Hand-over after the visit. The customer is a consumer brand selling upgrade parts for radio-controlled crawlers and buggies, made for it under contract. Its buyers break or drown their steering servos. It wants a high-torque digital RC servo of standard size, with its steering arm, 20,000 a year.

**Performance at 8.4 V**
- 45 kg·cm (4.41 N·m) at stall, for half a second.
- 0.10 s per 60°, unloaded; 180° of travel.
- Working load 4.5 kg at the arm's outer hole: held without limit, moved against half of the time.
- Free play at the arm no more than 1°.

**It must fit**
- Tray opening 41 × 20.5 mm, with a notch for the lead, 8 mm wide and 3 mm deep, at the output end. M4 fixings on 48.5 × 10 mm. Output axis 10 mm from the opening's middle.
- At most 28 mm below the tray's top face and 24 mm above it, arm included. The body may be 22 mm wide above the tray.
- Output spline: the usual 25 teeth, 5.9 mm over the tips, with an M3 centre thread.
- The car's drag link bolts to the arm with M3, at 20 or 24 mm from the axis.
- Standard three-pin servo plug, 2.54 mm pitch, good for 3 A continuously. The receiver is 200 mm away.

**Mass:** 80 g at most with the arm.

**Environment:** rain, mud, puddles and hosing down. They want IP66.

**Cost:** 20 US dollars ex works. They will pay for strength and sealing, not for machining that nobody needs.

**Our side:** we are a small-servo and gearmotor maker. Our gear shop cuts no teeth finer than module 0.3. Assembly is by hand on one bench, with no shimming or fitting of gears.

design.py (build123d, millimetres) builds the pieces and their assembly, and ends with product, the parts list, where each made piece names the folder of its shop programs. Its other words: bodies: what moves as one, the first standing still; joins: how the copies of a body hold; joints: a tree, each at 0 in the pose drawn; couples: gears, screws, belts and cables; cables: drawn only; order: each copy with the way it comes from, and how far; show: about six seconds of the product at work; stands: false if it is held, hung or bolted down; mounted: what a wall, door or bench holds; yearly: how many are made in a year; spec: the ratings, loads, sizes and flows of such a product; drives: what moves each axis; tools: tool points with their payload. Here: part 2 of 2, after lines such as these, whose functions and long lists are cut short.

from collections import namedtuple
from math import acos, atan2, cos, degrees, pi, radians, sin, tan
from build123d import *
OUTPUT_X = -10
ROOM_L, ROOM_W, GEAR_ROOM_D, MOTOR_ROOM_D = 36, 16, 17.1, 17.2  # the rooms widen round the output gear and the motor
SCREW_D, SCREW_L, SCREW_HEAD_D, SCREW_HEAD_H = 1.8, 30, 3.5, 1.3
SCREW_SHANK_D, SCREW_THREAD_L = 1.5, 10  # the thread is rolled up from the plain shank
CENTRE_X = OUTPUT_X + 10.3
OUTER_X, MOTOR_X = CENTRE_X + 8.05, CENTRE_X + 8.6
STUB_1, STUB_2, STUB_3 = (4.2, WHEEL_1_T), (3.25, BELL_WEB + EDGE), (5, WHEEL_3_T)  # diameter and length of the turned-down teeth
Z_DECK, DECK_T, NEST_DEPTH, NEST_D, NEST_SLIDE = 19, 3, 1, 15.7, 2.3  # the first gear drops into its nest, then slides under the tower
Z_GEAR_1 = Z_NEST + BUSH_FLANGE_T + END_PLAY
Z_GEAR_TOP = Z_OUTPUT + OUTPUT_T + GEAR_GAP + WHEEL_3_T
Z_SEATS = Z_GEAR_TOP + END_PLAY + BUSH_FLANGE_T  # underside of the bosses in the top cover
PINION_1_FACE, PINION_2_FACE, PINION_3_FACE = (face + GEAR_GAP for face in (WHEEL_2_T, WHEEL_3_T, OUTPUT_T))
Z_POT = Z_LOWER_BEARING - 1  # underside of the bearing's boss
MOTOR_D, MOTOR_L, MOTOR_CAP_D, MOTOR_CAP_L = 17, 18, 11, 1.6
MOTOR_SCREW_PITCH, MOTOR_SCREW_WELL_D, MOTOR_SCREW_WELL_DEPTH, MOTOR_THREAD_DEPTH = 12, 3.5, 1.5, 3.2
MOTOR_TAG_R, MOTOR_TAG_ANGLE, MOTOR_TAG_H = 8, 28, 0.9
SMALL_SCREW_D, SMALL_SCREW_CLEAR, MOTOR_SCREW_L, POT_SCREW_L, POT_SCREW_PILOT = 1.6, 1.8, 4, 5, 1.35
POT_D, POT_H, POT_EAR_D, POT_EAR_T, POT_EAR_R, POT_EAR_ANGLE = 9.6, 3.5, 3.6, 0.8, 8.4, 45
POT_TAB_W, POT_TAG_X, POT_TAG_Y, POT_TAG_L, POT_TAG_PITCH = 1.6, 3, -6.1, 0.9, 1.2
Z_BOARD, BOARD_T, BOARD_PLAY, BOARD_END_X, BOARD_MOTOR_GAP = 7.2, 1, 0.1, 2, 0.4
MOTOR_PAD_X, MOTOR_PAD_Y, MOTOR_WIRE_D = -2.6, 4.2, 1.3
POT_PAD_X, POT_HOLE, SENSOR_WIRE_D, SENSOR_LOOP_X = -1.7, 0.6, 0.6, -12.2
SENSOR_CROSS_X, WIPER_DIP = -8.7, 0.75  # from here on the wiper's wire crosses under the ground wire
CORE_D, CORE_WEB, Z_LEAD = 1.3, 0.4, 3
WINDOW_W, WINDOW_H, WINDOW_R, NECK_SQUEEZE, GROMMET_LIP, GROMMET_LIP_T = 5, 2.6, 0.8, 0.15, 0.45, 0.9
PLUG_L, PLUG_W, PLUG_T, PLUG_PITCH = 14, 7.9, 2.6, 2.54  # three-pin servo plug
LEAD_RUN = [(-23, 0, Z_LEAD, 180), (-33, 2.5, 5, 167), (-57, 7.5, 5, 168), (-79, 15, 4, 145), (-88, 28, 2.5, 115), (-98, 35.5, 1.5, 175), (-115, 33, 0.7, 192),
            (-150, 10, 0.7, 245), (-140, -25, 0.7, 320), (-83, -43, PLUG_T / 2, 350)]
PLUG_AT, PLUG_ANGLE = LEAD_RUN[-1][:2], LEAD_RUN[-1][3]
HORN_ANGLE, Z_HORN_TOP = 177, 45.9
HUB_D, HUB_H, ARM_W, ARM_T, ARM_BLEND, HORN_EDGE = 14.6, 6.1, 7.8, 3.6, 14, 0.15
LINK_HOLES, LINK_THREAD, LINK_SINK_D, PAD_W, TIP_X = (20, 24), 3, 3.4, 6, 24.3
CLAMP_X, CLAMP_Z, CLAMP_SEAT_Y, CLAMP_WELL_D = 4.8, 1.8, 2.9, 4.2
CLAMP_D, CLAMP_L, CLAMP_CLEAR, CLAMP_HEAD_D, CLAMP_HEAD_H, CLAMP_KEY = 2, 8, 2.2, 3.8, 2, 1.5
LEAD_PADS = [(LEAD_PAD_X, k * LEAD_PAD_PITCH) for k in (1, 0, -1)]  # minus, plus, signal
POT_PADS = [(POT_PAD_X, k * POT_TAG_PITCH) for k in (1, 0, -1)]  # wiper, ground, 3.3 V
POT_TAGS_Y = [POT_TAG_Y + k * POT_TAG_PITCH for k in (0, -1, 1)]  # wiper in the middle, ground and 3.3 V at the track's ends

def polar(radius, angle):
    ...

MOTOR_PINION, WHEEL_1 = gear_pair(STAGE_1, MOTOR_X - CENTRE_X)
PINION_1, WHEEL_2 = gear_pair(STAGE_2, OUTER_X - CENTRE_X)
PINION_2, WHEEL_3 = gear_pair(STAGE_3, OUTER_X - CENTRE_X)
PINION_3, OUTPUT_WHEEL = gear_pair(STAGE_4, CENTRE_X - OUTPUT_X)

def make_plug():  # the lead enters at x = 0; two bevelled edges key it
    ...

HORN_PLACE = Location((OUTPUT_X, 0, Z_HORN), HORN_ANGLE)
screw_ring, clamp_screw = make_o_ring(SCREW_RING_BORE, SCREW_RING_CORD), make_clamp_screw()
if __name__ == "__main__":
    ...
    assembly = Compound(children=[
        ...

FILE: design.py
        *[HORN_PLACE * Location((-side * CLAMP_X, side * CLAMP_SEAT_Y, CLAMP_Z), (-side * 90, 0, 0)) * clamp_screw for side in (1, -1)],  # Clamp screw
        Location((*PLUG_AT, 0), PLUG_ANGLE) * make_plug(),  # Plug-1
    ])


def lead_core(k, finish):
    """One core of the flat lead, k places to the left of the middle one, from its hole in the board to its contact in the plug."""
    pad_x, pad_y = LEAD_PADS[1 + k]
    way = [["frame", [pad_x, pad_y, Z_BOARD], [0, 0, -1]], ["frame", [GROMMET_LIP_T - ROOM_L / 2, -k * CORE_D, Z_LEAD], [-1, 0, 0]]]
    for x, y, z, heading in LEAD_RUN:
        dx, dy = polar(k * (PLUG_PITCH if (x, y) == PLUG_AT else CORE_D), heading + 90)
        way.append(["frame", [x + dx, y + dy, z], [*polar(1, heading), 0]])
    return {"d": CORE_D, "finish": finish, "through": way}


def motor_wire(side, finish):
    """Both its ends lie open while the bottom cover is off."""
    tag_x, tag_y = polar(MOTOR_TAG_R, 180 - side * MOTOR_TAG_ANGLE)
    tag = ["frame", [MOTOR_X + tag_x, tag_y, Z_DECK - MOTOR_L + MOTOR_TAG_H], [-1, 0, 0]]
    return {"d": MOTOR_WIRE_D, "finish": finish, "through": [tag, ["frame", [MOTOR_PAD_X, side * MOTOR_PAD_Y, Z_BOARD], [0, 0, 1]]]}


def sensor_wire(n, finish, dip=0.0):
    """A service loop from the potentiometer's tag n to the board's pad n, long enough for the board to be soldered outside the case."""
    (pad_x, pad_y), tag_y, z = POT_PADS[n], POT_TAGS_Y[n], Z_POT - POT_H - POT_TAG_L + SENSOR_WIRE_D / 2
    back_y, low = POT_TAG_Y - tag_y, z - dip  # the three loops lie one inside another
    radius, drop = (back_y - tag_y) / 2, low - Z_BOARD - BOARD_T
    way = [([OUTPUT_X + POT_TAG_X, tag_y, z], [-1, 0, 0]), ([SENSOR_LOOP_X, tag_y, z], [-1, 0, 0]), ([SENSOR_LOOP_X - radius, tag_y + radius, z], [0, 1, 0]),
           ([SENSOR_LOOP_X, back_y, z], [1, 0, 0]), ([SENSOR_CROSS_X, back_y, low], [1, 0, 0]),
           ([pad_x - drop, pad_y, low], [1, 0, 0]), ([pad_x, pad_y, low - drop], [0, 0, -1])]
    return {"d": SENSOR_WIRE_D, "finish": finish, "through": [["frame", *stop] for stop in way]}


def made(folder, material, finish, **more):
    return {"folder": folder, "material": material, "finish": finish, **more}


def thread(d, pitch, start, end, male=False):
    return {"male": male, "d": d, "pitch": pitch, "from": list(start), "to": list(end)}


def spindle(name, body, x, z):
    return {"name": name, "type": "hinge", "on": "frame", "moves": body, "at": [x, 0, z], "axis": [0, 0, 1]}


def put(copies, way, travel):
    return {"put": copies, "from": way, "travel": travel}


ABOVE, BELOW, CORNERS = [0, 0, 1], [0, 0, -1], (1, 2, 3, 4)
NYLON, GEAR_STEEL, SHAFT_STEEL = "PA6-GF30", "case-hardening steel 16MnCr5", "stainless steel 420"
MOTOR = "coreless DC motor 17 x 18, 8.4 V, 30500 rpm, 26 mNm and 10 A at stall, 1.5 shaft with a knurled 1.2 end"
POTENTIOMETER = "servo potentiometer 5k linear, 220 degrees without end stops, wiper on the middle tag, flatted and slit 3 shaft"
STALL_TORQUE = 4.41  # N m, at the board's current limit, for half a second
HORN_TIP = (HORN_PLACE * Location((LINK_HOLES[1], 0, HUB_H))).position

product = {
    "name": "Standard-size waterproof digital RC servo, 45 kg cm",
    "yearly": 20000,
    "pieces": {
        "Top cover": made("top_cover", NYLON, "#26262a plastic"),
        "Middle case": made("middle_case", "aluminium 6063-T6", "#008a52 anodised aluminium"),
        "Bottom cover": made("bottom_cover", NYLON, "#26262a plastic"),
        "Gear deck": made("gear_deck", NYLON, "#26262a plastic"),
        "Gasket": made("gasket", "silicone", "black rubber"),
        "Grommet": made("grommet", "silicone", "black rubber"),
        "Board": made("board", "FR4", "green plastic"),
        "Output gear": made("output_gear", SHAFT_STEEL, "stainless steel"),
        "Third wheel": made("third_wheel", GEAR_STEEL, "steel"),
        "Third pinion": made("third_pinion", GEAR_STEEL, "steel"),
        "Second wheel": made("second_wheel", GEAR_STEEL, "steel"),
        "Second pinion": made("second_pinion", GEAR_STEEL, "steel"),
        "First wheel": made("first_wheel", "stainless steel 303", "stainless steel"),
        "First pinion": made("first_pinion", GEAR_STEEL, "steel"),
        "Motor pinion": made("motor_pinion", "brass C360", "brass"),
        "Deck bush": made("deck_bush", "brass C360", "brass"),
        "Cover bush": made("cover_bush", "brass C360", "brass"),
        "Outer bush": made("outer_bush", "brass C360", "brass"),
        "Upper bush": made("upper_bush", "brass C360", "brass"),
        "Lower bush": made("lower_bush", "brass C360", "brass"),
        "Horn": made("horn", "aluminium 7075-T6", "#98a2a8 anodised aluminium",
                     threads=[thread(CLAMP_D, 0.4, (-side * CLAMP_X, 0, CLAMP_Z), (-side * CLAMP_X, -side * CLAMP_L, CLAMP_Z)) for side in (-1, 1)]),
        "Motor": {"bought": MOTOR, "material": "steel", "finish": "nickel", "grams": 18.5,
                  "threads": [thread(SMALL_SCREW_D, 0.35, (0, side * MOTOR_SCREW_PITCH / 2, 0), (0, side * MOTOR_SCREW_PITCH / 2, -MOTOR_THREAD_DEPTH)) for side in (-1, 1)]},
        "Motor shaft": {"bought": MOTOR, "material": "stainless steel", "finish": "steel", "grams": 0.3},
        "Potentiometer": {"bought": POTENTIOMETER, "material": "PBT-GF30", "finish": "dark grey plastic", "grams": 0.8},
        "Potentiometer shaft": {"bought": POTENTIOMETER, "material": "brass", "finish": "brass", "grams": 0.25},
        "Case screw": {"bought": "thread-forming pan head screw 1.8 x 30, 10 of rolled thread, cross recess, black", "material": "stainless steel", "finish": "blackened steel", "grams": 0.6,
                       "threads": [thread(SCREW_D, -0.6, (0, 0, SCREW_THREAD_L - SCREW_L), (0, 0, -SCREW_L), True)]},
        "Motor screw": {"bought": "ISO7045 M1.6x4"},
        "Potentiometer screw": {"bought": "TAPPING 1.6x5"},
        "Clamp screw": {"bought": "ISO4762 M2x8", "finish": "blackened steel"},
        "Screw ring": {"bought": "ORING 1.4x0.6"},
        "Shaft ring": {"bought": "ORING 6x0.8"},
        "Plug": {"bought": "servo plug, 3 sockets at 2.54, crimped on the lead", "material": "PA6", "finish": "black plastic", "grams": 0.7},
    },
    "bodies": {
        "frame": ["Middle case-1"],
        "output": ["Output gear-1", "Potentiometer shaft-1", "Horn-1", "Clamp screw-1", "Clamp screw-2"],
        "third gear": ["Third wheel-1", "Third pinion-1"],
        "second gear": ["Second wheel-1", "Second pinion-1"],
        "first gear": ["First wheel-1", "First pinion-1"],
        "rotor": ["Motor shaft-1", "Motor pinion-1"],
    },
    "joins": [
        # The pinions drive their wheels by their teeth; retaining compound backs up the press
        ["First pinion-1", "First wheel-1", "press"], ["Second pinion-1", "Second wheel-1", "press"], ["Third pinion-1", "Third wheel-1", "press"],
        ["Motor pinion-1", "Motor shaft-1", "press"],
        # The bushes' seats are knurled, and drawn plain
        ["Deck bush-1", "Gear deck-1", "press"], ["Outer bush-1", "Gear deck-1", "press"],
        ["Cover bush-1", "Top cover-1", "press"], ["Outer bush-2", "Top cover-1", "press"],
        ["Lower bush-1", "Gear deck-1", "press"], ["Upper bush-1", "Top cover-1", "press"],
        ["Horn-1", "Output gear-1", "clamp"],
    ],
    "joints": [
        {**spindle("output", "output", OUTPUT_X, Z_SEATS), "range": [90 - HORN_ANGLE, 270 - HORN_ANGLE]},
        spindle("third gear", "third gear", CENTRE_X, Z_GEAR_TOP),
        spindle("second gear", "second gear", OUTER_X, Z_GEAR_TOP - PINION_2_FACE),
        spindle("first gear", "first gear", CENTRE_X, Z_GEAR_1 + STUB_1[1]),
        spindle("rotor", "rotor", MOTOR_X, Z_DECK),
    ],
    "couples": [
        {"follows": "third gear", "drive": "output", "ratio": -OUTPUT_WHEEL.teeth / PINION_3.teeth, "between": ["Third pinion-1", "Output gear-1"]},
        {"follows": "second gear", "drive": "third gear", "ratio": -WHEEL_3.teeth / PINION_2.teeth, "between": ["Second pinion-1", "Third wheel-1"]},
        {"follows": "first gear", "drive": "second gear", "ratio": -WHEEL_2.teeth / PINION_1.teeth, "between": ["First pinion-1", "Second wheel-1"]},
        {"follows": "rotor", "drive": "first gear", "ratio": -WHEEL_1.teeth / MOTOR_PINION.teeth, "between": ["Motor pinion-1", "First wheel-1"]},
    ],
    # 295 : 1; 30500 rpm gives 620 degrees a second. At 70% for the train the motor could give 4.9 N m; the limit, about 8.7 A, is trimmed to the stall torque and the output bushes' friction.
    # The rated torque takes 1 A and 1 W to hold, which the case sheds for good, and 2.2 A and 4.1 W to lift, which it sheds for half of the time.
    "drives": [{"joint": "output", "by": ["Motor-1", "Motor shaft-1"], "rated": STALL_TORQUE / 4, "peak": STALL_TORQUE, "speed": 600, "brake": False}],
    "tools": [{"on": "Horn-1", "at": list(HORN_TIP), "payload_kg": 4.5}],  # the rated torque at the outer hole; the pull at stall is in "spec"
    # Rails: 5 to 8.4 V from the host on the red and brown cores, 0.15 A running and 8.7 A at most; 3.3 V, 10 mA, from U2 on the board.
    # Motor: bridge Q1 to Q4, by two 22 AWG wires from J2. U1 reads the shunts R1 and R2 through U4 and ends each pulse at the limit; after half a second
    # it folds back to the 3 A that the standard servo plug bears for good, and further when the thermistor beside the motor's can passes 70 C.
    # Potentiometer: white from its middle tag, the wiper, to J3.1 and U1's analogue input; black from the outer end tag to J3.2, ground;
    # red from the inner end tag to J3.3, 3.3 V.
    # The yellow core brings the pulse and the settings to U1. There is no brake or stop button: the host cuts and fuses the supply.
    "cables": [
        lead_core(-1, "#5a2a22 plastic"), lead_core(0, "#d81e1e plastic"), lead_core(1, "#f5b400 plastic"),
        motor_wire(1, "red plastic"), motor_wire(-1, "black plastic"),
        sensor_wire(0, "white plastic", WIPER_DIP), sensor_wire(1, "black plastic"), sensor_wire(2, "red plastic"),
    ],
    # Not listed as pieces: grease on teeth, journals and seals, heat paste round the motor and on the thermistor, threadlocker on
    # the motor and clamp screws, and silicone that bonds the lead into its grommet
    "order": [
        {"group": "first gear", "steps": [{"put": ["First wheel-1"]}, put(["First pinion-1"], ABOVE, 5)]},
        {"group": "second gear", "steps": [{"put": ["Second wheel-1"]}, put(["Second pinion-1"], ABOVE, 6)]},
        {"group": "third gear", "steps": [{"put": ["Third wheel-1"]}, put(["Third pinion-1"], BELOW, 7)]},
        {"group": "motor", "steps": [{"put": ["Motor-1", "Motor shaft-1"]}, put(["Motor pinion-1"], ABOVE, 5)]},
        {"group": "gearbox", "steps": [
            {"put": ["Gear deck-1"]},
            put(["Deck bush-1", "Outer bush-1"], ABOVE, 10),
            put(["Lower bush-1"], ABOVE, 12),
            put(["@motor"], BELOW, 8),
            put(["Motor screw-1", "Motor screw-2"], ABOVE, 12),
            put(["Potentiometer-1", "Potentiometer shaft-1"], BELOW, 20),  # with its three wires
            put(["Potentiometer screw-1", "Potentiometer screw-2"], BELOW, 20),
            {"put": ["@first gear"], "path": [[-NEST_SLIDE, 0, 0], [0, 0, 8]]},
            put(["Output gear-1"], ABOVE, 12),  # with the first gear's nest, its shoulder centres that gear for the third's journal
            put(["@second gear"], ABOVE, 22),
            put(["@third gear"], ABOVE, 25),
        ]},
        {"group": "lid", "steps": [
            {"put": ["Top cover-1"]},
            put(["Cover bush-1", "Outer bush-2"], BELOW, 16),
            put(["Shaft ring-1"], BELOW, 17),
            put(["Upper bush-1"], BELOW, 16),
            put(["Gasket-1"], BELOW, 5),
        ]},
        {"group": "base", "steps": [{"put": ["Bottom cover-1"]}, put(["Grommet-1"], [-1, 0, 0], 7), put(["Gasket-2"], ABOVE, 3)]},
        *[{"group": f"screw {n}", "steps": [{"put": [f"Case screw-{n}"]}, put([f"Screw ring-{n}"], ABOVE, 32)]} for n in CORNERS],
        {"put": ["Middle case-1"]},
        put(["@gearbox"], ABOVE, 25),
        put(["@lid"], ABOVE, 24),
        # The lead is threaded through the base; it and the sensor wires are soldered to the board outside the case, the motor wires once it is seated
        put(["Board-1"], BELOW, 8),
        put(["@base"], BELOW, 8),
        *[put([f"@screw {n}"], BELOW, 32) for n in CORNERS],  # 0.05 N m over the forming torque
        put(["Horn-1"], ABOVE, 6),
        put(["Clamp screw-1"], [*polar(1, HORN_ANGLE + 90), 0], 15),
        put(["Clamp screw-2"], [*polar(1, HORN_ANGLE - 90), 0], 15),
        put(["Plug-1"], ABOVE, 50),
    ],
    "show": [{"move": {"output": angle}, "seconds": seconds} for angle, seconds in ((90, 1.2), (-85, 2), (45, 1.4), (-20, 0.8), (0, 0.6))],
    "stands": False,  # it is screwed down by its lugs
    "mounted": ["Top cover-1"],
    "spec": {
        "grams": 71,
        "volts": 8.4,
        "loads": [{"joint": "output", "newton_metres": STALL_TORQUE},
                  {"on": "Horn-1", "newtons": round(1000 * STALL_TORQUE / LINK_HOLES[1]), "way": [*polar(1, HORN_ANGLE + 90), 0], "at": list(HORN_TIP)}],
    },
}
